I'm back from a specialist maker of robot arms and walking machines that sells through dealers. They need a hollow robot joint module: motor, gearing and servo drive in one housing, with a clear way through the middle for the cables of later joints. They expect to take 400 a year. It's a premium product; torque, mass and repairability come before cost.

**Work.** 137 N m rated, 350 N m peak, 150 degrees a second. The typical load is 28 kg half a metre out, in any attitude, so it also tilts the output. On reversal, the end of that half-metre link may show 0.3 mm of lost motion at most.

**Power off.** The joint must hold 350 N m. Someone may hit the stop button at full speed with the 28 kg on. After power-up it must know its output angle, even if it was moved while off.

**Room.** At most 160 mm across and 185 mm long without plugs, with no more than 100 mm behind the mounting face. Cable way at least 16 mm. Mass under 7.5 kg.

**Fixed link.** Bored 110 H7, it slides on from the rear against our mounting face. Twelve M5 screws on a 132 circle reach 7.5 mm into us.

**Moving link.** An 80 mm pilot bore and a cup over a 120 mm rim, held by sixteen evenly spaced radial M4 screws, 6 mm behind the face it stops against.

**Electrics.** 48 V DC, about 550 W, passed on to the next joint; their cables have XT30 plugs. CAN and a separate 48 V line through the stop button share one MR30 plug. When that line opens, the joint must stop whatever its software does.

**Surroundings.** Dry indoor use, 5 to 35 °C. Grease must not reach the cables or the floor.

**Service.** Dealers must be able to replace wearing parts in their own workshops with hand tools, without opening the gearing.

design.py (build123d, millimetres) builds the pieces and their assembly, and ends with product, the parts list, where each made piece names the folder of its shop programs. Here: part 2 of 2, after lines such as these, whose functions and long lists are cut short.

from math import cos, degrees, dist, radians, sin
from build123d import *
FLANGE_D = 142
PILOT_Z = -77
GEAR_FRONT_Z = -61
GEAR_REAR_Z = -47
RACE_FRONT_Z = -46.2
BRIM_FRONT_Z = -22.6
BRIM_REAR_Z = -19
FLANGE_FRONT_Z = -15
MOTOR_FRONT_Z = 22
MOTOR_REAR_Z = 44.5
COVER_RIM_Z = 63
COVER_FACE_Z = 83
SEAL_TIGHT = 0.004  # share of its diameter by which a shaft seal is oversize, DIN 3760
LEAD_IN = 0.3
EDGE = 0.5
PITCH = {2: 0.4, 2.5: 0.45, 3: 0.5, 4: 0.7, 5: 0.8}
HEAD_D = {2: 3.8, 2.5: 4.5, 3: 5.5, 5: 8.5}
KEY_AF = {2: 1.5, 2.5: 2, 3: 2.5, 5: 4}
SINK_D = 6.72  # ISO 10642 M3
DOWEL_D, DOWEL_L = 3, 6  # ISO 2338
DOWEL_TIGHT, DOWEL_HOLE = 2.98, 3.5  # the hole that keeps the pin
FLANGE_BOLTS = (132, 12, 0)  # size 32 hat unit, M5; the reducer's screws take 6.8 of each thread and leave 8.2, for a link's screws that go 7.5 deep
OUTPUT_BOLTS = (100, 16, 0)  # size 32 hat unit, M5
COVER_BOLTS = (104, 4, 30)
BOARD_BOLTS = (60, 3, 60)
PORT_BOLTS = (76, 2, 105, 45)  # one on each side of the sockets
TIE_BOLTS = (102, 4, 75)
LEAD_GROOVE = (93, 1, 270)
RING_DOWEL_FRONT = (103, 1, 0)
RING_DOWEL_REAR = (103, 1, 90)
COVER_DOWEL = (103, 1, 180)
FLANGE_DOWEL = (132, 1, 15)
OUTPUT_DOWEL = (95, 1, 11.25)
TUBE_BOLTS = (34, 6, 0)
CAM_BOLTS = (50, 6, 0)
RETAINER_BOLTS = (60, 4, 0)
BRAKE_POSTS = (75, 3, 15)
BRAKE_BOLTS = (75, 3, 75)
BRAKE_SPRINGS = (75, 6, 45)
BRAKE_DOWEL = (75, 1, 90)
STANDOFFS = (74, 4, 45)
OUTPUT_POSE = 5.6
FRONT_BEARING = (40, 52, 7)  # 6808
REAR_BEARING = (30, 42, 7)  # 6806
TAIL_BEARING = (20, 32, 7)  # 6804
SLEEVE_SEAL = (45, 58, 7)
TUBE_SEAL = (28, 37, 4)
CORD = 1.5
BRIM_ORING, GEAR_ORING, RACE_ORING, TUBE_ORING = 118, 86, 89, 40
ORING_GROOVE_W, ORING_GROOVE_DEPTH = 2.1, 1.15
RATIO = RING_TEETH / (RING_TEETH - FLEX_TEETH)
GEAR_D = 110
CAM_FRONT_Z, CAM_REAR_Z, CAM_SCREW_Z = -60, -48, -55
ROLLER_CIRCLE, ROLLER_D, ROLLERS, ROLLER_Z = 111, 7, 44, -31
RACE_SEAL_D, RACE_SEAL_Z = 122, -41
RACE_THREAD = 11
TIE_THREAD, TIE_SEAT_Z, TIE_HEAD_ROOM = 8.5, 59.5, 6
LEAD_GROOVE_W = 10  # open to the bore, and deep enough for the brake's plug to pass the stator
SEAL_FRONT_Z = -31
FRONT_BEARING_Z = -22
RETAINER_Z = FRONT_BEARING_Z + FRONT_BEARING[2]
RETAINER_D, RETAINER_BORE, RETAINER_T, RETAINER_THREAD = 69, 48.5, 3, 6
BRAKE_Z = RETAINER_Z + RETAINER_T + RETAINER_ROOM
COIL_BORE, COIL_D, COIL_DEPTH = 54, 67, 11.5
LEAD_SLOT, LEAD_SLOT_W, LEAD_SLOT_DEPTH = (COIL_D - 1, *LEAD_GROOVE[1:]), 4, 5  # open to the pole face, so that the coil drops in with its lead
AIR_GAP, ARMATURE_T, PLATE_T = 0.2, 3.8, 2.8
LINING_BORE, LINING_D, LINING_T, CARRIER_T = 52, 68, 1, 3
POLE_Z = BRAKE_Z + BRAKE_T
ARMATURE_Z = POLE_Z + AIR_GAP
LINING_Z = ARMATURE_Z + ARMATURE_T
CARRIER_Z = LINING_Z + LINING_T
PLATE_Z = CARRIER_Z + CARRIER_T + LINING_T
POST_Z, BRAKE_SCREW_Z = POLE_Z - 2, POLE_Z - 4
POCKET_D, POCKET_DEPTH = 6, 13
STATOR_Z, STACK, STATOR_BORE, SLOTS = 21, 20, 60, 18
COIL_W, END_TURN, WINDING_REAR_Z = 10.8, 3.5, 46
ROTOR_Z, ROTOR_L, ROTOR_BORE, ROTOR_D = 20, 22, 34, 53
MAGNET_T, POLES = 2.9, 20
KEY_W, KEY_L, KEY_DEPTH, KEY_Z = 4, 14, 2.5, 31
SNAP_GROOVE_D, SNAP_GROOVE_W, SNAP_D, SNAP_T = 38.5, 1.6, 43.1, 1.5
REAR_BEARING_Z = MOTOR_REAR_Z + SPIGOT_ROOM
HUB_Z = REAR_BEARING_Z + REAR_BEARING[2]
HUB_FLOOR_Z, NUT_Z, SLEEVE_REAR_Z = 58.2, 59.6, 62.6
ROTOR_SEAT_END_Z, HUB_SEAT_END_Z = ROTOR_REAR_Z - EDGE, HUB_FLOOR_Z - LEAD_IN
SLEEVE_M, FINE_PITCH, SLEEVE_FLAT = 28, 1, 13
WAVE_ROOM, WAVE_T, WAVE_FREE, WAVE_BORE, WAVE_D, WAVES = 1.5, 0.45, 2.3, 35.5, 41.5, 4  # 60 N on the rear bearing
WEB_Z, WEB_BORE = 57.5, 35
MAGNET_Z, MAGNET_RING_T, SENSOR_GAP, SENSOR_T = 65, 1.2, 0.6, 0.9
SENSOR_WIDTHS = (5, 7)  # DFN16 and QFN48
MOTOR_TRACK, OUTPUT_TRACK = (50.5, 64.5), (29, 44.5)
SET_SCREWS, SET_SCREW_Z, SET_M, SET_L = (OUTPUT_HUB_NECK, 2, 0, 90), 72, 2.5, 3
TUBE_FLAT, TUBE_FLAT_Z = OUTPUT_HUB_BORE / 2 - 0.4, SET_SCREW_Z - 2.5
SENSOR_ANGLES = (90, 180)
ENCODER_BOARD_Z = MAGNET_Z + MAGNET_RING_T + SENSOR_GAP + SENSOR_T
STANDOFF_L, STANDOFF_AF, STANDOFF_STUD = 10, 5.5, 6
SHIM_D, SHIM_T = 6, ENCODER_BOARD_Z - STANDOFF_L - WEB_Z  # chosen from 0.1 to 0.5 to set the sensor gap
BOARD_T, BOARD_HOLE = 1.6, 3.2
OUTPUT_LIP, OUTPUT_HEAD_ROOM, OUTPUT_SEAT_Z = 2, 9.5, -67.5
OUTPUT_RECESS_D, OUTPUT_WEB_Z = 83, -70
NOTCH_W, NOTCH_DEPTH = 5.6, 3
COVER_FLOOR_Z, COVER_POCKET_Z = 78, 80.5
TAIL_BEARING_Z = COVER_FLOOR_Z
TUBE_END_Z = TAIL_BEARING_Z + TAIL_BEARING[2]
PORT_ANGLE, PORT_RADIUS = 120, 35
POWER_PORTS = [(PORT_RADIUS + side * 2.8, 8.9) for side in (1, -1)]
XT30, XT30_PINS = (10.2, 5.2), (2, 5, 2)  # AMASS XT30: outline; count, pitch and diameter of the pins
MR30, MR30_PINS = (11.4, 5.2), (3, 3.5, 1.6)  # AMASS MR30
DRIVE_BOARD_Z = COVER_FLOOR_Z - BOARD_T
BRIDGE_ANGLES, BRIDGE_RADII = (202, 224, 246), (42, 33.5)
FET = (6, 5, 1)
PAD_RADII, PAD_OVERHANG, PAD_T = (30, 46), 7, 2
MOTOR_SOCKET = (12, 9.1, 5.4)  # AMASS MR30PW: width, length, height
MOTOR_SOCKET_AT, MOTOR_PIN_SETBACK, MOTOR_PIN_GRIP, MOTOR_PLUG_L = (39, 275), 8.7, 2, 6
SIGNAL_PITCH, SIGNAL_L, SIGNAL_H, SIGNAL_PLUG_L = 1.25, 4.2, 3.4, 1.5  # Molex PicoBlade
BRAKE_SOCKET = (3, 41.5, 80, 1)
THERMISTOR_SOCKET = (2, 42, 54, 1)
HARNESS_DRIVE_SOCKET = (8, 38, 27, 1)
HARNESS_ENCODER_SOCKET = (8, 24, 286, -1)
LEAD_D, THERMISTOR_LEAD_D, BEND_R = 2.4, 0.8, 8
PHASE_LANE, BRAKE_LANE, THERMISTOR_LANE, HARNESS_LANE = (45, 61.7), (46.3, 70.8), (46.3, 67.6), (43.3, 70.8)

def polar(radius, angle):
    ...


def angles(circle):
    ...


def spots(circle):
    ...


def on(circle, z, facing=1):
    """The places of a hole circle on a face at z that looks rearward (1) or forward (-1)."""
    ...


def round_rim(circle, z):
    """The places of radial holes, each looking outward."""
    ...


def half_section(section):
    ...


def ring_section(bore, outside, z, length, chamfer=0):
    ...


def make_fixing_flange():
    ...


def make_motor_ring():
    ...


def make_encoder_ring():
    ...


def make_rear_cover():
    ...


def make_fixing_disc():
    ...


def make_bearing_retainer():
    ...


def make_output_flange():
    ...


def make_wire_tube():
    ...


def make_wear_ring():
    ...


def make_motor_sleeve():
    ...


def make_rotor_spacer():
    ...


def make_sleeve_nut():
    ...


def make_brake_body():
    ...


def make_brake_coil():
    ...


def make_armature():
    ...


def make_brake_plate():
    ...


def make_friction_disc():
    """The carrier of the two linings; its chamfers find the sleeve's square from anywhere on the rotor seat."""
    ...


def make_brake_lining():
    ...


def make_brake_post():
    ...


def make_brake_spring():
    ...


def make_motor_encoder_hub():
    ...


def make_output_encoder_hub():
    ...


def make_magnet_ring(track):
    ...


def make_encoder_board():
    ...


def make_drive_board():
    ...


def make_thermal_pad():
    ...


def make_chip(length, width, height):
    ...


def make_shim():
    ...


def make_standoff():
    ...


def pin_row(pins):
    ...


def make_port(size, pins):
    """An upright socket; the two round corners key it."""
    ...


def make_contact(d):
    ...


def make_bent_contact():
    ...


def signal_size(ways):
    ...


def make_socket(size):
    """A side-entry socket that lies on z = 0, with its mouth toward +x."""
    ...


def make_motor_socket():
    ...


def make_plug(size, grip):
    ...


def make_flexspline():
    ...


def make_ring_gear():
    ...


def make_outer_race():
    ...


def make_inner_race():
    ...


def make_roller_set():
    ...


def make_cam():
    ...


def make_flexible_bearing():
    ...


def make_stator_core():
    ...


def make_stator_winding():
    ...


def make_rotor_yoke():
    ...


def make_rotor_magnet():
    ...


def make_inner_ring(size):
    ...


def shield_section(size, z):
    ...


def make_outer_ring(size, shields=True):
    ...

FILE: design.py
def make_bearing_seal(size):
    with BuildPart() as seal:
        revolve(shield_section(size, 0), Axis.Z)
    return seal.part


def make_shaft_seal(size):
    """A lip seal that is open toward z = 0; its lip is drawn as it presses on the shaft."""
    shaft, outside, width = size
    seat, wall = outside * (1 + SEAL_TIGHT), width / 7
    with BuildPart() as seal:
        with BuildSketch(Plane.XZ):
            Polygon((seat / 2, 0), (seat / 2, width - EDGE), (seat / 2 - EDGE, width), (shaft / 2 + wall, width), (shaft / 2 - 0.15, 2 * wall), (shaft / 2 + wall, wall),
                    (shaft / 2 + 2 * wall, wall), (shaft / 2 + 2.2 * wall, width - 1.5 * wall), (seat / 2 - 1.5 * wall, width - 1.5 * wall), (seat / 2 - 1.5 * wall, 0), align=None)
        revolve(axis=Axis.Z)
    return seal.part


def make_oring(bore):
    with BuildPart() as ring:
        Torus((bore + CORD) / 2, CORD / 2)
    return ring.part


def make_snap_ring():
    with BuildPart() as ring:
        revolve(ring_section(SNAP_GROOVE_D, SNAP_D, 0, SNAP_T), Axis.Z, 345)
    return ring.part


def make_wave_spring():
    swing = (WAVE_FREE - WAVE_T) / 2
    rims = [Edge.make_spline([(*polar(d / 2, a), swing * cos(radians(WAVES * a)) - WAVE_T / 2) for a in range(0, 360, 15)], periodic=True) for d in (WAVE_BORE, WAVE_D)]
    with BuildPart() as spring:
        add(Solid.extrude(Face.make_surface_from_curves(*rims), (0, 0, WAVE_T)))
    return spring.part


def make_key():
    with BuildPart() as key:
        with BuildSketch(Plane.YZ):
            SlotOverall(KEY_L, KEY_W, rotation=90)
        extrude(amount=KEY_W)
    return key.part


def make_dowel():
    with BuildPart() as pin:
        Cylinder(DOWEL_D / 2, DOWEL_L, align=(Align.CENTER, Align.CENTER, Align.MIN))
        chamfer(pin.edges().filter_by(GeomType.CIRCLE), LEAD_IN)
    return pin.part


def key_socket(across_flats, z):
    with BuildSketch(Plane.XY.offset(z)) as sketch:
        RegularPolygon(across_flats / 2, 6, major_radius=False)
    return sketch.sketch


def make_cap_screw(m, length):
    with BuildPart() as screw:
        revolve(half_section(([(m, -length, 0.12 * m), (m, 0), (HEAD_D[m], 0), (HEAD_D[m], m, 0.08 * m)], [(0, -length), (0, m)])), Axis.Z)
        extrude(key_socket(KEY_AF[m], m), amount=-0.55 * m, mode=Mode.SUBTRACT)
    return screw.part


def make_countersunk_screw(length):
    with BuildPart() as screw:
        revolve(half_section(([(3, -length, LEAD_IN), (3, (3 - SINK_D) / 2), (SINK_D, 0)], [(0, -length), (0, 0)])), Axis.Z)
        extrude(key_socket(2, 0), amount=-1.3, mode=Mode.SUBTRACT)
    return screw.part


def make_set_screw():
    with BuildPart() as screw:
        revolve(half_section(([(SET_M, -SET_L, LEAD_IN), (SET_M, 0)], [(0, -SET_L), (0, 0)])), Axis.Z)
        extrude(key_socket(1.3, 0), amount=-1.2, mode=Mode.SUBTRACT)
    return screw.part


# Places and cable ways

STAND = Location((0, 0, FLANGE_D / 2), (90, 0, 0))
TURNED = STAND * Rot(0, 0, OUTPUT_POSE)
PORTS = Rot(0, 0, PORT_ANGLE) * Pos(Z=COVER_FLOOR_Z)
POWER_PLACES = [PORTS * Pos(x, y) * Rot(0, 0, 90) for x, y in POWER_PORTS]
BUS_PLACE = PORTS * Pos(PORT_RADIUS, 0)
POWER_PINS = [place * pin for place in POWER_PLACES for pin in pin_row(XT30_PINS)]
BUS_PINS = [BUS_PLACE * pin for pin in pin_row(MR30_PINS)]
FET_PLACES = [Rot(0, 0, angle) * Pos(radius, 0, COVER_FLOOR_Z) for angle in BRIDGE_ANGLES for radius in BRIDGE_RADII]
SENSOR_SPOTS = [polar(sum(track) / 4, angle) for track, angle in zip((MOTOR_TRACK, OUTPUT_TRACK), SENSOR_ANGLES)]


def socket_place(radius, angle, mouth, z=DRIVE_BOARD_Z, facing=-1):
    return Rot(0, 0, angle) * Pos(radius, 0, z) * Rot(0, 0, 90 * mouth) * Rot(0 if facing > 0 else 180, 0, 0)


MOTOR_PLACE = socket_place(*MOTOR_SOCKET_AT, 1)
MOTOR_PINS = [MOTOR_PLACE * Pos(-MOTOR_PIN_SETBACK, pin.position.X) for pin in pin_row(MR30_PINS)]
BRAKE_PLACE = socket_place(*BRAKE_SOCKET[1:])
THERMISTOR_PLACE = socket_place(*THERMISTOR_SOCKET[1:])
HARNESS_PLACES = [socket_place(*HARNESS_DRIVE_SOCKET[1:]), socket_place(*HARNESS_ENCODER_SOCKET[1:], ENCODER_BOARD_Z + BOARD_T, 1)]


def point(x, y, z):
    return [round(v, 3) for v in (STAND * Pos(x, y, z)).position]


def direction(place, x, y, z):
    return [round(v, 4) for v in (place * Pos(x, y, z)).position - place.position]


def via(radius, angle, z, outward=0, anticlockwise=0, rearward=0):
    """A point of a cable's way and its heading there."""
    return ["housing", point(*polar(radius, angle), z), direction(STAND * Rot(0, 0, angle), outward, anticlockwise, rearward)]


def at_plug(place, size, grip, across=0, heading=-1):
    """Where a lead enters (-1) or leaves (1) the back of its plug."""
    return ["housing", point(*(place * Pos(size[1] / 2 + grip, across, size[2] / 2)).position), direction(STAND * place, heading, 0, 0)]


def riser(radius, angle, z):
    """A lead comes up from the front and bends clockwise at z."""
    return [via(radius, angle, z - BEND_R, rearward=1), via(radius, angle - degrees(BEND_R / radius), z, anticlockwise=-1)]


def loop(lane, start, end):
    radius, z = lane
    steps = round((start - end) / 25)
    return [via(radius, start + (end - start) * k / steps, z, anticlockwise=-1) for k in range(steps + 1)]


def phase_lead(k):
    angle, z = 183 - 11 * k, PHASE_LANE[1] - (LEAD_D + 0.1) * k
    return [via(43, angle, WINDING_REAR_Z, rearward=1), *riser(43, angle, z), *loop((PHASE_LANE[0], z), angle - 40, 12 - 5 * k),
            via(41 + MR30_PINS[1] * k, -30 - 4 * k, DRIVE_BOARD_Z - MOTOR_SOCKET[2] / 2, anticlockwise=-1), at_plug(MOTOR_PLACE, MOTOR_SOCKET, MOTOR_PLUG_L, k * MR30_PINS[1])]


def brake_lead():
    wall, angle, z = (LEAD_GROOVE[0] + LEAD_GROOVE_W - LEAD_D) / 2 - 0.3, LEAD_GROOVE[2], POLE_Z - LEAD_SLOT_DEPTH + LEAD_SLOT_W / 2
    return [via(COIL_D / 2, angle, z, outward=1), via(wall - BEND_R, angle, z, outward=1), via(wall, angle, z + BEND_R, rearward=1), via(wall, angle, STATOR_Z, rearward=1),
            via(wall, angle, STATOR_Z + STACK, rearward=1), via(45, angle, WEB_Z, rearward=1), *riser(45, angle, BRAKE_LANE[1]), *loop(BRAKE_LANE, angle - 35, BRAKE_SOCKET[2] + 45),
            via(44.5, BRAKE_SOCKET[2] + 22, DRIVE_BOARD_Z - SIGNAL_H / 2, anticlockwise=-1, outward=-0.2), at_plug(BRAKE_PLACE, signal_size(3), SIGNAL_PLUG_L)]


def thermistor_lead(k):
    lane, angle = (THERMISTOR_LANE[0] + k * SIGNAL_PITCH / 2, THERMISTOR_LANE[1]), 254
    return [via(lane[0] - 3.5, angle, WINDING_REAR_Z, rearward=1), *riser(lane[0] - 3.5, angle, lane[1]), *loop(lane, angle - 26, THERMISTOR_SOCKET[2] + 34),
            via(lane[0] - 0.5, THERMISTOR_SOCKET[2] + 18, 72, anticlockwise=-1, outward=-0.3, rearward=0.6), at_plug(THERMISTOR_PLACE, signal_size(2), SIGNAL_PLUG_L, k * SIGNAL_PITCH / 2)]


def encoder_harness():
    return [at_plug(HARNESS_PLACES[1], signal_size(8), SIGNAL_PLUG_L, heading=1), via(35, 244, HARNESS_LANE[1], anticlockwise=-1, outward=1), *loop(HARNESS_LANE, 218, 110),
            via(39, 78, HARNESS_LANE[1], anticlockwise=-1, outward=-0.25), via(36.5, 52, DRIVE_BOARD_Z - SIGNAL_H / 2, anticlockwise=-1), at_plug(HARNESS_PLACES[0], signal_size(8), SIGNAL_PLUG_L)]


if __name__ == "__main__":
    flange_screw, output_screw, tie_screw, cover_screw = make_cap_screw(5, 38), make_cap_screw(5, 30), make_cap_screw(3, 45), make_cap_screw(2.5, 25)
    cam_screw, brake_screw, board_screw, port_screw = make_cap_screw(3, 12), make_cap_screw(3, 16), make_cap_screw(3, 6), make_cap_screw(2, 4)
    retainer_screw, tube_screw, post_screw, set_screw = make_countersunk_screw(8), make_countersunk_screw(12), make_countersunk_screw(20), make_set_screw()
    dowel, magnet, post, spring, standoff, shim = make_dowel(), make_rotor_magnet(), make_brake_post(), make_brake_spring(), make_standoff(), make_shim()
    brim_oring, tail_seal, fet, lining = make_oring(BRIM_ORING), make_bearing_seal(TAIL_BEARING), make_chip(*FET), make_brake_lining()
    motor_sensor, output_sensor = (make_chip(width, width, SENSOR_T) for width in SENSOR_WIDTHS)
    power_port, power_pin, bus_pin, motor_pin = make_port(XT30, XT30_PINS), make_contact(XT30_PINS[2]), make_contact(MR30_PINS[2]), make_bent_contact()
    harness_socket, harness_plug = make_socket(signal_size(8)), make_plug(signal_size(8), SIGNAL_PLUG_L)
    squeezed = ORING_GROOVE_DEPTH / 2
    dowels = [*on(FLANGE_DOWEL, FLANGE_FRONT_Z + DOWEL_HOLE, -1), *on(RING_DOWEL_FRONT, MOTOR_FRONT_Z - DOWEL_HOLE),
              *on(RING_DOWEL_REAR, MOTOR_REAR_Z - DOWEL_HOLE), *on(COVER_DOWEL, COVER_RIM_Z - DOWEL_HOLE)]

    assembly = Compound(children=[
        STAND * make_fixing_flange(),  # Fixing flange-1
        STAND * make_motor_ring(),  # Motor ring-1
        STAND * make_encoder_ring(),  # Encoder ring-1
        STAND * make_rear_cover(),  # Rear cover-1
        STAND * make_fixing_disc(),  # Fixing disc-1
        *[STAND * place * dowel for place in dowels],  # Dowel
        TURNED * on(OUTPUT_DOWEL, GEAR_FRONT_Z - DOWEL_HOLE)[0] * dowel,  # Dowel-5
        STAND * on(BRAKE_DOWEL, BRAKE_Z - DOWEL_HOLE)[0] * dowel,  # Dowel-6
        *[STAND * place * flange_screw for place in on(FLANGE_BOLTS, RACE_FRONT_Z, -1)],  # Flange screw
        *[STAND * place * tie_screw for place in on(TIE_BOLTS, TIE_SEAT_Z)],  # Tie screw
        *[STAND * place * cover_screw for place in on(COVER_BOLTS, COVER_FACE_Z - NOTCH_DEPTH)],  # Cover screw

        STAND * make_flexspline(),  # Flexspline-1
        STAND * make_outer_race(),  # Output bearing outer ring-1
        STAND * Pos(Z=RACE_SEAL_Z) * Rot(180, 0, 0) * make_shaft_seal((GEAR_D, RACE_SEAL_D, 5)),  # Output bearing seal-1
        TURNED * make_inner_race(),  # Output bearing inner ring-1
        TURNED * make_roller_set(),  # Crossed rollers-1
        TURNED * make_ring_gear(),  # Ring gear-1
        STAND * make_cam(),  # Wave generator cam-1
        STAND * make_flexible_bearing(),  # Wave generator bearing-1
        *[STAND * place * cam_screw for place in on(CAM_BOLTS, CAM_SCREW_Z, -1)],  # Cam screw
        *[STAND * Pos(Z=z) * brim_oring for z in (BRIM_REAR_Z + squeezed, BRIM_FRONT_Z - squeezed)],  # Brim O-ring
        STAND * Pos(Z=GEAR_FRONT_Z + squeezed) * make_oring(GEAR_ORING),  # Gear O-ring-1
        STAND * Pos(Z=GEAR_REAR_Z - squeezed) * make_oring(RACE_ORING),  # Race O-ring-1

        TURNED * make_output_flange(),  # Output flange-1
        TURNED * make_wire_tube(),  # Wire tube-1
        TURNED * make_wear_ring(),  # Wear ring-1
        STAND * Pos(Z=OUTPUT_WEB_Z + squeezed) * make_oring(TUBE_ORING),  # Tube O-ring-1
        *[TURNED * place * output_screw for place in on(OUTPUT_BOLTS, OUTPUT_SEAT_Z, -1)],  # Output screw
        *[TURNED * place * tube_screw for place in on(TUBE_BOLTS, PILOT_Z, -1)],  # Tube screw

        STAND * make_motor_sleeve(),  # Motor sleeve-1
        STAND * Pos(Z=SEAL_FRONT_Z) * make_shaft_seal(SLEEVE_SEAL),  # Sleeve seal-1
        STAND * Pos(Z=CAM_FRONT_Z) * make_shaft_seal(TUBE_SEAL),  # Tube seal-1
        STAND * Pos(Z=FRONT_BEARING_Z) * make_outer_ring(FRONT_BEARING),  # Front bearing outer ring-1
        STAND * Pos(Z=FRONT_BEARING_Z) * make_inner_ring(FRONT_BEARING),  # Front bearing inner ring-1
        STAND * Pos(Z=RETAINER_Z) * make_bearing_retainer(),  # Bearing retainer-1
        *[STAND * place * retainer_screw for place in on(RETAINER_BOLTS, RETAINER_Z + RETAINER_T)],  # Retainer screw
        STAND * Pos(Z=RETAINER_Z) * make_snap_ring(),  # Snap ring-1
        STAND * Pos(Z=REAR_BEARING_Z) * make_outer_ring(REAR_BEARING),  # Rear bearing outer ring-1
        STAND * Pos(Z=REAR_BEARING_Z) * make_inner_ring(REAR_BEARING),  # Rear bearing inner ring-1
        STAND * Pos(Z=HUB_Z + WAVE_ROOM / 2) * make_wave_spring(),  # Wave spring-1
        STAND * Pos(Z=TAIL_BEARING_Z) * make_outer_ring(TAIL_BEARING, shields=False),  # Tail bearing outer ring-1
        STAND * Pos(Z=TAIL_BEARING_Z) * make_inner_ring(TAIL_BEARING),  # Tail bearing inner ring-1
        *[STAND * Pos(Z=z) * tail_seal for z in (TAIL_BEARING_Z + 0.4, TUBE_END_Z - 1)],  # Tail bearing seal

        STAND * make_brake_body(),  # Brake body-1
        STAND * make_brake_coil(),  # Brake coil-1
        *[STAND * place * spring for place in on(BRAKE_SPRINGS, POLE_Z - POCKET_DEPTH)],  # Brake spring
        *[STAND * place * post for place in on(BRAKE_POSTS, POST_Z)],  # Brake post
        STAND * Pos(Z=ARMATURE_Z) * make_armature(),  # Armature-1
        STAND * Pos(Z=CARRIER_Z) * make_friction_disc(),  # Friction disc-1
        *[STAND * Pos(Z=z) * lining for z in (LINING_Z, CARRIER_Z + CARRIER_T)],  # Brake lining
        STAND * Pos(Z=PLATE_Z) * make_brake_plate(),  # Brake plate-1
        *[STAND * place * post_screw for place in on(BRAKE_POSTS, PLATE_Z + PLATE_T)],  # Post screw
        *[STAND * place * brake_screw for place in on(BRAKE_BOLTS, BRAKE_SCREW_Z)],  # Brake screw

        STAND * make_stator_core(),  # Stator core-1
        STAND * make_stator_winding(),  # Stator winding-1
        STAND * make_rotor_yoke(),  # Rotor yoke-1
        *[STAND * Rot(0, 0, angle) * magnet for angle in angles((0, POLES, 0))],  # Rotor magnet
        STAND * Pos(ROTOR_BORE / 2 - KEY_DEPTH, 0, KEY_Z) * make_key(),  # Rotor key-1
        STAND * make_rotor_spacer(),  # Rotor spacer-1
        STAND * make_sleeve_nut(),  # Sleeve nut-1

        STAND * make_motor_encoder_hub(),  # Motor encoder hub-1
        STAND * make_magnet_ring(MOTOR_TRACK),  # Motor encoder magnet-1
        TURNED * make_output_encoder_hub(),  # Output encoder hub-1
        TURNED * make_magnet_ring(OUTPUT_TRACK),  # Output encoder magnet-1
        *[TURNED * place * set_screw for place in round_rim((2 * (TUBE_FLAT + SET_L), *SET_SCREWS[1:]), SET_SCREW_Z)],  # Set screw
        *[STAND * place * shim for place in on(STANDOFFS, WEB_Z)],  # Shim
        *[STAND * place * standoff for place in on(STANDOFFS, WEB_Z + SHIM_T)],  # Standoff
        STAND * Pos(Z=ENCODER_BOARD_Z) * make_encoder_board(),  # Encoder board-1
        STAND * Pos(*SENSOR_SPOTS[0], ENCODER_BOARD_Z - SENSOR_T) * motor_sensor,  # Motor encoder chip-1
        STAND * Pos(*SENSOR_SPOTS[1], ENCODER_BOARD_Z - SENSOR_T) * output_sensor,  # Output encoder chip-1
        *[STAND * place * board_screw for place in on(STANDOFFS, ENCODER_BOARD_Z + BOARD_T) + on(BOARD_BOLTS, DRIVE_BOARD_Z, -1)],  # Board screw

        STAND * Pos(Z=DRIVE_BOARD_Z) * make_drive_board(),  # Drive board-1
        *[STAND * place * port_screw for place in on(PORT_BOLTS, DRIVE_BOARD_Z, -1)],  # Port screw
        *[STAND * place * fet for place in FET_PLACES],  # Bridge transistor
        STAND * Pos(Z=COVER_POCKET_Z - PAD_T) * make_thermal_pad(),  # Thermal pad-1
        *[STAND * place * power_port for place in POWER_PLACES],  # Power socket
        *[STAND * place * power_pin for place in POWER_PINS],  # Power pin
        STAND * BUS_PLACE * make_port(MR30, MR30_PINS),  # Bus socket-1
        *[STAND * place * bus_pin for place in BUS_PINS],  # Bus pin
        STAND * MOTOR_PLACE * make_motor_socket(),  # Motor socket-1
        *[STAND * place * motor_pin for place in MOTOR_PINS],  # Motor pin
        STAND * MOTOR_PLACE * make_plug(MOTOR_SOCKET, MOTOR_PLUG_L),  # Motor plug-1
        STAND * BRAKE_PLACE * make_socket(signal_size(3)),  # Brake socket-1
        STAND * BRAKE_PLACE * make_plug(signal_size(3), SIGNAL_PLUG_L),  # Brake plug-1
        STAND * THERMISTOR_PLACE * make_socket(signal_size(2)),  # Thermistor socket-1
        STAND * THERMISTOR_PLACE * make_plug(signal_size(2), SIGNAL_PLUG_L),  # Thermistor plug-1
        *[STAND * place * harness_socket for place in HARNESS_PLACES],  # Harness socket
        *[STAND * place * harness_plug for place in HARNESS_PLACES],  # Harness plug
    ])

    FRONT, REAR = [0, 1, 0], [0, -1, 0]
    REDUCER = "strain wave reducer size 32-120, hat type, with crossed roller output bearing"
    MOTOR = "frameless servo motor kit 94 x 20, 48 V 550 W, 1.7 N m rated, 4.2 N m peak, with thermistor"
    YELLOW, WHITE = "#e9a825 plastic", "#efe9d8 plastic"

    def copies(name, last, first=1):
        return [f"{name}-{k}" for k in range(first, last + 1)]

    def made(folder, material, finish, **more):
        return {"folder": folder, "material": material, "finish": finish, **more}

    def bought(name, material, finish, grams, **more):
        return {"bought": name, "material": material, "finish": finish, "grams": grams, **more}

    def thread(male, d, pitch, start, end, x=0, y=0):
        return {"male": male, "d": d, "pitch": pitch, "from": [x, y, start], "to": [x, y, end]}

    def put(names, side=None, travel=30):
        step = {"put": [names] if isinstance(names, str) else names}
        return {**step, "from": side, "travel": travel} if side else step

    def plug_in(name, place):
        return put(name, direction(STAND * place, 1, 0, 0), 7)

    product = {
        "name": "HJ32 hollow robot joint module",
        "yearly": 400,
        "part_of": "robot arm or leg",
        "stands": False,
        "mounted": ["Fixing flange-1"],
        "pieces": {
            "Fixing flange": made("fixing_flange", "aluminium 7075-T6", "aluminium"),
            "Motor ring": made("motor_ring", "aluminium 6061-T6", "aluminium"),
            "Encoder ring": made("encoder_ring", "aluminium 6061-T6", "aluminium"),
            "Rear cover": made("rear_cover", "aluminium 6061-T6", "aluminium"),
            "Fixing disc": made("fixing_disc", "aluminium 7075-T6", "aluminium"),
            "Output flange": made("output_flange", "aluminium 7075-T6", "aluminium"),
            "Wire tube": made("wire_tube", "aluminium 6061-T6", "black anodised"),
            "Wear ring": made("wear_ring", "alloy steel 42CrMo4", "steel"),
            "Motor sleeve": made("motor_sleeve", "alloy steel 42CrMo4", "steel", threads=[thread(True, SLEEVE_M, FINE_PITCH, SLEEVE_REAR_Z, HUB_SEAT_END_Z + FINE_PITCH)]),
            "Rotor spacer": made("rotor_spacer", "aluminium 6061-T6", "aluminium"),
            "Sleeve nut": made("sleeve_nut", "stainless steel 303", "stainless steel", threads=[thread(False, SLEEVE_M, FINE_PITCH, NUT_Z, SLEEVE_REAR_Z)]),
            "Bearing retainer": made("bearing_retainer", "mild steel S235", "zinc steel"),
            "Brake body": made("brake_body", "mild steel S235", "zinc steel"),
            "Armature": made("armature", "mild steel S235", "nickel"),
            "Brake plate": made("brake_plate", "mild steel S235", "nickel"),
            "Friction disc": made("friction_disc", "aluminium 7075-T6", "aluminium"),
            "Brake post": made("brake_post", "stainless steel 303", "stainless steel"),
            "Brake spring": made("brake_spring", "spring steel", "steel"),
            "Motor encoder hub": made("motor_encoder_hub", "aluminium 6061-T6", "aluminium"),
            "Output encoder hub": made("output_encoder_hub", "aluminium 6061-T6", "aluminium"),
            "Encoder board": made("encoder_board", "FR4", "green plastic"),
            "Drive board": made("drive_board", "FR4", "green plastic"),
            "Thermal pad": made("thermal_pad", "silicone", "#7f9cc0 rubber"),

            "Flexspline": bought(REDUCER, "alloy steel", "steel", 230),
            "Output bearing outer ring": bought(REDUCER, "bearing steel", "blackened steel", 930),
            "Output bearing inner ring": bought(REDUCER, "bearing steel", "blackened steel", 540,
                                                threads=[thread(False, 5, PITCH[5], GEAR_REAR_Z, GEAR_REAR_Z + RACE_THREAD, *spot) for spot in spots(OUTPUT_BOLTS)]),
            "Crossed rollers": bought(REDUCER, "bearing steel", "steel", 90),
            "Output bearing seal": bought(REDUCER, "rubber NBR", "black rubber", 14),
            "Race O-ring": bought(REDUCER, "rubber NBR", "black rubber", 0.6),
            "Ring gear": bought(REDUCER, "ductile iron", "steel", 380),
            "Wave generator cam": bought(REDUCER, "steel", "steel", 110),
            "Wave generator bearing": bought(REDUCER, "bearing steel", "steel", 120),
            "Stator core": bought(MOTOR, "electrical steel", "dark grey paint", 400),
            "Stator winding": bought(MOTOR, "copper", "copper", 230),
            "Rotor yoke": bought(MOTOR, "steel", "steel", 170),
            "Rotor magnet": bought(MOTOR, "neodymium", "nickel", 3.5),
            "Brake coil": bought("potted brake coil 54 x 67 x 11, 24 V 12 W, with 130 C thermal fuse and two-core lead", "copper", "#b5402a plastic", 80),
            "Brake lining": bought("moulded friction lining ring 52 x 68 x 1, asbestos-free, friction 0.35 to 0.45 dry on steel", "friction lining", "#8a4a32 plastic", 3),
            "Front bearing outer ring": bought("ball bearing 6808-2RS 40 x 52 x 7", "bearing steel", "steel", 17),
            "Front bearing inner ring": bought("ball bearing 6808-2RS 40 x 52 x 7", "bearing steel", "steel", 16),
            "Rear bearing outer ring": bought("ball bearing 6806-ZZ 30 x 42 x 7", "bearing steel", "steel", 14),
            "Rear bearing inner ring": bought("ball bearing 6806-ZZ 30 x 42 x 7", "bearing steel", "steel", 12),
            "Tail bearing outer ring": bought("ball bearing 6804-2RS 20 x 32 x 7", "bearing steel", "steel", 9),
            "Tail bearing inner ring": bought("ball bearing 6804-2RS 20 x 32 x 7", "bearing steel", "steel", 8),
            "Tail bearing seal": bought("ball bearing 6804-2RS 20 x 32 x 7", "rubber NBR", "black rubber", 0.3),
            "Sleeve seal": bought("radial shaft seal 45 x 58 x 7 NBR", "rubber NBR", "black rubber", 11),
            "Tube seal": bought("radial shaft seal 28 x 37 x 4 NBR", "rubber NBR", "black rubber", 3),
            "Brim O-ring": {"bought": f"ORING {BRIM_ORING}x{CORD}", "material": "rubber NBR"},
            "Gear O-ring": {"bought": f"ORING {GEAR_ORING}x{CORD}", "material": "rubber NBR"},
            "Tube O-ring": {"bought": f"ORING {TUBE_ORING}x{CORD}", "material": "rubber NBR"},
            "Snap ring": bought("external snap ring SW 40", "spring steel", "blackened steel", 3, flexible=True),
            "Wave spring": bought("wave spring washer 35.5 x 41.5 x 0.45, four waves", "spring steel", "blackened steel", 1.3, flexible=True),
            "Rotor key": bought("parallel key DIN 6885 A 4 x 4 x 14", "steel C45", "steel", 1.7),
            "Motor encoder magnet": bought("nonius magnet ring 50.5 x 64.5, 64 pole pairs", "bonded ferrite", "#3b3430 plastic", 6),
            "Output encoder magnet": bought("nonius magnet ring 29 x 44.5, 32 pole pairs", "bonded ferrite", "#3b3430 plastic", 4),
            "Motor encoder chip": bought("magnetic encoder sensor chip iC-MU150, DFN16 5 x 5", "epoxy", "black plastic", 0.1),
            "Output encoder chip": bought("magnetic encoder sensor chip iC-MU200, QFN48 7 x 7", "epoxy", "black plastic", 0.15),
            "Bridge transistor": bought("MOSFET chip BSC040N10NS5, 100 V 100 A, 1.2 W", "epoxy", "black plastic", 0.1),
            "Shim": bought("shim washer DIN 988 3 x 6 x 0.2", "steel", "steel", 0.03),
            "Standoff": bought("hexagon standoff M3 x 10, male-female", "brass", "brass", 2.1,
                               threads=[thread(True, 3, PITCH[3], 0, -STANDOFF_STUD), thread(False, 3, PITCH[3], STANDOFF_L, 2)]),
            "Power socket": bought("XT30 board connector, 15 A, 30 A peak", "PA6", YELLOW, 0.6, inside="#a8500f plastic"),
            "Power pin": bought("XT30 board connector, 15 A, 30 A peak", "brass", "gold", 0.3),
            "Bus socket": bought("MR30 board connector, upright", "PA6", YELLOW, 0.7, inside="#a8500f plastic"),
            "Bus pin": bought("MR30 board connector, upright", "brass", "gold", 0.2),
            "Motor socket": bought("MR30PW board connector, side entry, 15 A, 30 A peak", "PA6", YELLOW, 1.6),
            "Motor pin": bought("MR30PW board connector, side entry, 15 A, 30 A peak", "brass", "gold", 0.2),
            "Motor plug": bought("MR30 cable plug, 15 A, 30 A peak", "PA6", YELLOW, 1.5),
            "Brake socket": bought("PicoBlade 53261 socket, 3 ways", "PA6", WHITE, 0.1),
            "Brake plug": bought("PicoBlade 51021 plug, 3 ways", "PA6", WHITE, 0.1),
            "Thermistor socket": bought("PicoBlade 53261 socket, 2 ways", "PA6", WHITE, 0.1),
            "Thermistor plug": bought("PicoBlade 51021 plug, 2 ways", "PA6", WHITE, 0.1),
            "Harness socket": bought("PicoBlade 53261 socket, 8 ways", "PA6", WHITE, 0.3),
            "Harness plug": bought("PicoBlade 51021 plug, 8 ways", "PA6", WHITE, 0.2),
            "Dowel": {"bought": f"ISO2338 {DOWEL_D}x{DOWEL_L}"},
            "Flange screw": {"bought": "ISO4762 M5x38", "finish": "blackened steel"},
            "Output screw": {"bought": "ISO4762 M5x30", "finish": "blackened steel"},
            "Tie screw": {"bought": "ISO4762 M3x45", "finish": "blackened steel"},
            "Cover screw": {"bought": "ISO4762 M2.5x25", "finish": "stainless steel"},
            "Cam screw": {"bought": "ISO4762 M3x12", "finish": "blackened steel"},
            "Brake screw": {"bought": "ISO4762 M3x16", "finish": "blackened steel"},
            "Board screw": {"bought": "ISO4762 M3x6", "finish": "blackened steel"},
            "Port screw": {"bought": "ISO4762 M2x4", "finish": "blackened steel"},
            "Set screw": {"bought": f"ISO4026 M{SET_M}x{SET_L}", "finish": "blackened steel"},
            "Retainer screw": {"bought": "ISO10642 M3x8", "finish": "blackened steel"},
            "Tube screw": {"bought": "ISO10642 M3x12", "finish": "stainless steel"},
            "Post screw": {"bought": "ISO10642 M3x20", "finish": "blackened steel"},
        },
        "bodies": {
            "housing": ["Fixing flange-1"],
            "output": ["Output flange-1", "Wire tube-1", "Wear ring-1", "Ring gear-1", "Output bearing inner ring-1", "Crossed rollers-1", "Gear O-ring-1", "Race O-ring-1", "Tube O-ring-1", "Dowel-5",
                       "Tail bearing inner ring-1", "Output encoder hub-1", "Output encoder magnet-1", *copies("Set screw", 2), *copies("Output screw", 16), *copies("Tube screw", 6)],
            "rotor": ["Motor sleeve-1", "Wave generator cam-1", "Wave generator bearing-1", "Tube seal-1", "Front bearing inner ring-1", "Snap ring-1", "Friction disc-1", "Rotor key-1",
                      "Rotor yoke-1", "Rotor spacer-1", "Rear bearing inner ring-1", "Motor encoder hub-1", "Motor encoder magnet-1", "Sleeve nut-1", *copies("Brake lining", 2),
                      *copies("Rotor magnet", POLES), *copies("Cam screw", 6)],
            "armature": ["Armature-1"],
        },
        "joins": [
            ["Dowel-1", "Fixing flange-1", "press"], ["Dowel-2", "Fixing flange-1", "press"], ["Dowel-3", "Motor ring-1", "press"],
            ["Dowel-4", "Encoder ring-1", "press"], ["Dowel-5", "Output flange-1", "press"], ["Dowel-6", "Fixing disc-1", "press"],
            # The short spigots go home with a light press; the motor ring's grooves take a lever to part them
            ["Fixing disc-1", "Fixing flange-1", "press"], ["Motor ring-1", "Fixing flange-1", "press"], ["Motor ring-1", "Encoder ring-1", "press"],
            ["Sleeve seal-1", "Fixing disc-1", "press"], ["Tube seal-1", "Motor sleeve-1", "press"], ["Wear ring-1", "Wire tube-1", "press"],
            ["Front bearing inner ring-1", "Motor sleeve-1", "press"], ["Rear bearing inner ring-1", "Motor sleeve-1", "press"],
            ["Tail bearing outer ring-1", "Rear cover-1", "glue"], ["Stator core-1", "Motor ring-1", "glue"], ["Brake coil-1", "Brake body-1", "glue"],
            ["Motor encoder magnet-1", "Motor encoder hub-1", "glue"], ["Output encoder magnet-1", "Output encoder hub-1", "glue"],
            *[[name, "Friction disc-1", "glue"] for name in copies("Brake lining", 2)],
            # The pad sticks by its own tack, and the transistors squeeze it by a quarter
            ["Thermal pad-1", "Rear cover-1", "glue"],
            *[[part, "Encoder board-1", "solder"] for part in ("Motor encoder chip-1", "Output encoder chip-1", "Harness socket-2")],
            *[[part, "Drive board-1", "solder"] for part in (*copies("Bridge transistor", 6), *copies("Power pin", 4), *copies("Bus pin", 3), *copies("Motor pin", 3), "Brake socket-1",
                                                             "Thermistor socket-1", "Harness socket-1")],
            # The pins come pressed into their sockets
            *[[pin, f"Power socket-{k // 2 + 1}", "press"] for k, pin in enumerate(copies("Power pin", 4))],
            *[[pin, f"{port} socket-1", "press"] for port in ("Bus", "Motor") for pin in copies(f"{port} pin", 3)],
            # The plugs hold by sprung contacts and friction locks, and pull out again
            *[[f"{lead} plug-{k}", f"{lead} socket-{k}", "press"] for lead, k in (("Motor", 1), ("Brake", 1), ("Thermistor", 1), ("Harness", 1), ("Harness", 2))],
        ],
        "joints": [
            {"name": "output", "type": "hinge", "on": "housing", "moves": "output", "at": point(0, 0, ROLLER_Z), "axis": FRONT, "after": {"brake": AIR_GAP}},
            {"name": "rotor", "type": "hinge", "on": "housing", "moves": "rotor", "at": point(0, 0, RETAINER_Z), "axis": FRONT},
            {"name": "brake", "type": "slide", "on": "housing", "moves": "armature", "at": point(0, 0, ARMATURE_Z), "axis": FRONT, "range": [0, AIR_GAP]},
        ],
        "stops": [{"joint": "brake", "at": 0, "between": ["Armature-1", "Friction disc-1"]}, {"joint": "brake", "at": AIR_GAP, "between": ["Armature-1", "Brake body-1"]}],
        "couples": [{"follows": "rotor", "drive": "output", "ratio": RATIO, "between": ["Wave generator bearing-1", "Ring gear-1"], "unit": True}],
        "springs": [{"copy": name, "from": ["housing", point(*spot, POLE_Z - POCKET_DEPTH)], "to": ["armature", point(*spot, ARMATURE_Z)]}
                    for name, spot in zip(copies("Brake spring", 6), spots(BRAKE_SPRINGS))],
        "drives": [{"joint": "output", "by": ["Stator core-1", "Rotor yoke-1"], "rated": 137, "peak": 350, "speed": 150, "brake": True}],

        "tools": [{"on": "Output flange-1", "at": point(0, 0, PILOT_Z), "payload_kg": 28}],
        # Rails: the bus, 48 V, 12 A rated and 30 A peak, comes through a slow 15 A fuse at the robot's supply by one XT30 socket and goes on by the other. It feeds the bridge and,
        #   behind a fuse, 5 V 0.3 A (encoders) and 3.3 V 0.1 A (processor, CAN, current amplifiers). Its 100 V capacitors bear 3 A of ripple each.
        #   The stop line, 48 V 1.1 A, comes through the robot's stop button to the third pin of the upright MR30. Behind a fuse it alone feeds the brake
        #   and, through a damping resistor, 12 V 0.3 A (gate drivers, brake hold).
        # Stop: the button opens the stop line. Gate drivers and brake coil are then without supply, whatever the processor does or the motor feeds into the bus.
        #   The bus stays connected, and the processor reports the stop.
        # Braking energy, 250 W when the rated load is lowered, goes back to the robot's battery or shunt regulator. If that is cut off, a trip shuts the 12 V down
        #   at 57 V, and the brake takes the load; the surge diode clamps under 87 V meanwhile.
        # Motor: bridge of six 100 V 100 A transistors, MR30 plug, three 1.5 mm2 leads, 30 A peak. Its thermistor: a pair to an analogue input.
        # Brake: a timer switches its plus to 48 V 1 A for 0.15 s, then 12 V holds it. The switch in its minus stays on only while the processor sends pulses.
        #   At each start the motor pushes both ways against the closed brake, until it slips or 4.1 N m is reached; the mean must be at least 2.9 N m.
        #   Its two-core lead, with the plug on, is laid into the open groove of the rings before the stator goes in.
        # Encoders: both chips sit on the encoder board; an eight-core harness brings 5 V and their serial bus. Commands: CAN, on two pins of the upright MR30.
        # Each lead has a service loop, so that it is plugged in with the cover held 100 off and tipped open; turning the cover clockwise lays the loops against the wall.
        "cables": [
            *[{"d": LEAD_D, "finish": f"{colour} rubber", "through": phase_lead(k)} for k, colour in zip((-1, 0, 1), ("red", "yellow", "blue"))],
            {"d": LEAD_D, "finish": "black plastic", "through": brake_lead()},
            *[{"d": THERMISTOR_LEAD_D, "finish": "white plastic", "through": thermistor_lead(k)} for k in (-1, 1)],
            {"d": LEAD_D, "finish": "grey plastic", "through": encoder_harness()},
        ],
        "order": [
            put("Fixing disc-1"),
            put("Dowel-6", REAR),
            put("Sleeve seal-1", FRONT),
            put(["Front bearing outer ring-1", "Front bearing inner ring-1"], REAR),
            put("Bearing retainer-1", REAR),
            put(copies("Retainer screw", 4), REAR),
            put("Motor sleeve-1", FRONT, 110),
            put("Tube seal-1", FRONT),
            put("Snap ring-1", REAR, 90),
            {"group": "magnet", "steps": [put("Brake body-1"), put("Brake coil-1", REAR)]},
            put("@magnet", REAR, 90),
            put(copies("Brake screw", 3), REAR, 80),
            put(copies("Brake spring", 6), REAR, 80),
            put(copies("Brake post", 3), REAR, 80),
            put("Armature-1", REAR, 80),
            {"group": "lined disc", "steps": [put("Friction disc-1"), put("Brake lining-1", FRONT), put("Brake lining-2", REAR)]},
            put("@lined disc", REAR, 80),
            put("Brake plate-1", REAR, 80),
            put(copies("Post screw", 3), REAR, 80),
            put("Rotor key-1", [1, 0, 0]),
            {"group": "flange", "steps": [put("Fixing flange-1"), put("Dowel-1", FRONT), put("Dowel-2", REAR)]},
            put("@flange", REAR, 90),
            put("Brim O-ring-1", FRONT, 60),
            # The reducer comes assembled, and is greased before it goes on
            {"group": "reducer", "steps": [
                put(["Output bearing outer ring-1", "Output bearing inner ring-1", "Crossed rollers-1", "Output bearing seal-1", "Race O-ring-1", "Ring gear-1"]),
                put("Brim O-ring-2", REAR), put("Flexspline-1", REAR, 50), put(["Wave generator cam-1", "Wave generator bearing-1"], FRONT)]},
            put("@reducer", FRONT, 60),
            put(copies("Flange screw", 12), FRONT, 60),
            put(copies("Cam screw", 6), FRONT),
            put("Motor ring-1", REAR, 60),
            put("Dowel-3", REAR),
            put(["Stator core-1", "Stator winding-1"], REAR, 60),
            put(["Rotor yoke-1", *copies("Rotor magnet", POLES)], REAR, 60),
            put("Rotor spacer-1", REAR),
            put(["Rear bearing outer ring-1", "Rear bearing inner ring-1"], REAR),
            {"group": "carrier", "steps": [put("Encoder ring-1"), put("Wave spring-1", FRONT), put("Dowel-4", REAR)]},
            put("@carrier", REAR),
            put(copies("Tie screw", 4), REAR, 60),
            {"group": "motor track", "steps": [put("Motor encoder hub-1"), put("Motor encoder magnet-1", REAR)]},
            put("@motor track", REAR),
            put("Sleeve nut-1", REAR),
            put("Gear O-ring-1", FRONT),
            {"group": "output", "steps": [
                put("Wire tube-1"), put("Wear ring-1", REAR, 150), put("Tube O-ring-1", FRONT), put("Output flange-1", FRONT), put("Dowel-5", REAR), put(copies("Tube screw", 6), FRONT)]},
            put("@output", FRONT, 170),
            put(copies("Output screw", 16), FRONT, 45),
            {"group": "output track", "steps": [put("Output encoder hub-1"), put("Output encoder magnet-1", REAR)]},
            put("@output track", REAR),
            *[put(name, direction(TURNED * place, 0, 0, 1), 10) for name, place in zip(copies("Set screw", 2), round_rim(SET_SCREWS, SET_SCREW_Z))],
            put(copies("Shim", 4), REAR, 40),
            put(copies("Standoff", 4), REAR, 40),
            {"group": "reader", "steps": [put("Encoder board-1"), put(["Motor encoder chip-1", "Output encoder chip-1"], FRONT), put("Harness socket-2", REAR)]},
            put("@reader", REAR),
            put(copies("Board screw", 4), REAR),
            plug_in("Harness plug-2", HARNESS_PLACES[1]),
            {"group": "drive", "steps": [
                put("Drive board-1"), put(copies("Bridge transistor", 6), REAR), put(["Brake socket-1", "Thermistor socket-1", "Harness socket-1"], FRONT),
                put(["Motor socket-1", *copies("Motor pin", 3)], FRONT), put([*copies("Power socket", 2), *copies("Power pin", 4)], REAR), put(["Bus socket-1", *copies("Bus pin", 3)], REAR)]},
            {"group": "cover", "steps": [
                put("Rear cover-1"), put(["Tail bearing outer ring-1", "Tail bearing inner ring-1", *copies("Tail bearing seal", 2)], FRONT), put("Thermal pad-1", FRONT),
                put("@drive", FRONT, 40), put([*copies("Board screw", 7, 5), *copies("Port screw", 2)], FRONT),
                plug_in("Motor plug-1", MOTOR_PLACE), plug_in("Brake plug-1", BRAKE_PLACE), plug_in("Thermistor plug-1", THERMISTOR_PLACE), plug_in("Harness plug-1", HARNESS_PLACES[0])]},
            put("@cover", REAR, 100),
            put(copies("Cover screw", 4), REAR, 40),
        ],
        "show": [{"move": {"brake": AIR_GAP}, "seconds": 0.3}, {"move": {"output": 200}, "seconds": 2.2}, {"move": {"output": -90}, "seconds": 2.6},
                 {"move": {"output": 0}, "seconds": 1.1}, {"move": {"brake": 0}, "seconds": 0.3}],
        "spec": {
            "size": [FLANGE_D, None, FLANGE_D],
            "grams": 6400,
            "volts": 48, "watts": 550,
            "mates": [["Fixing flange-1", "PCD 132"], ["Output flange-1", "M4"]],
            "loads": [{"joint": "output", "newton_metres": 350}],
        },
    }
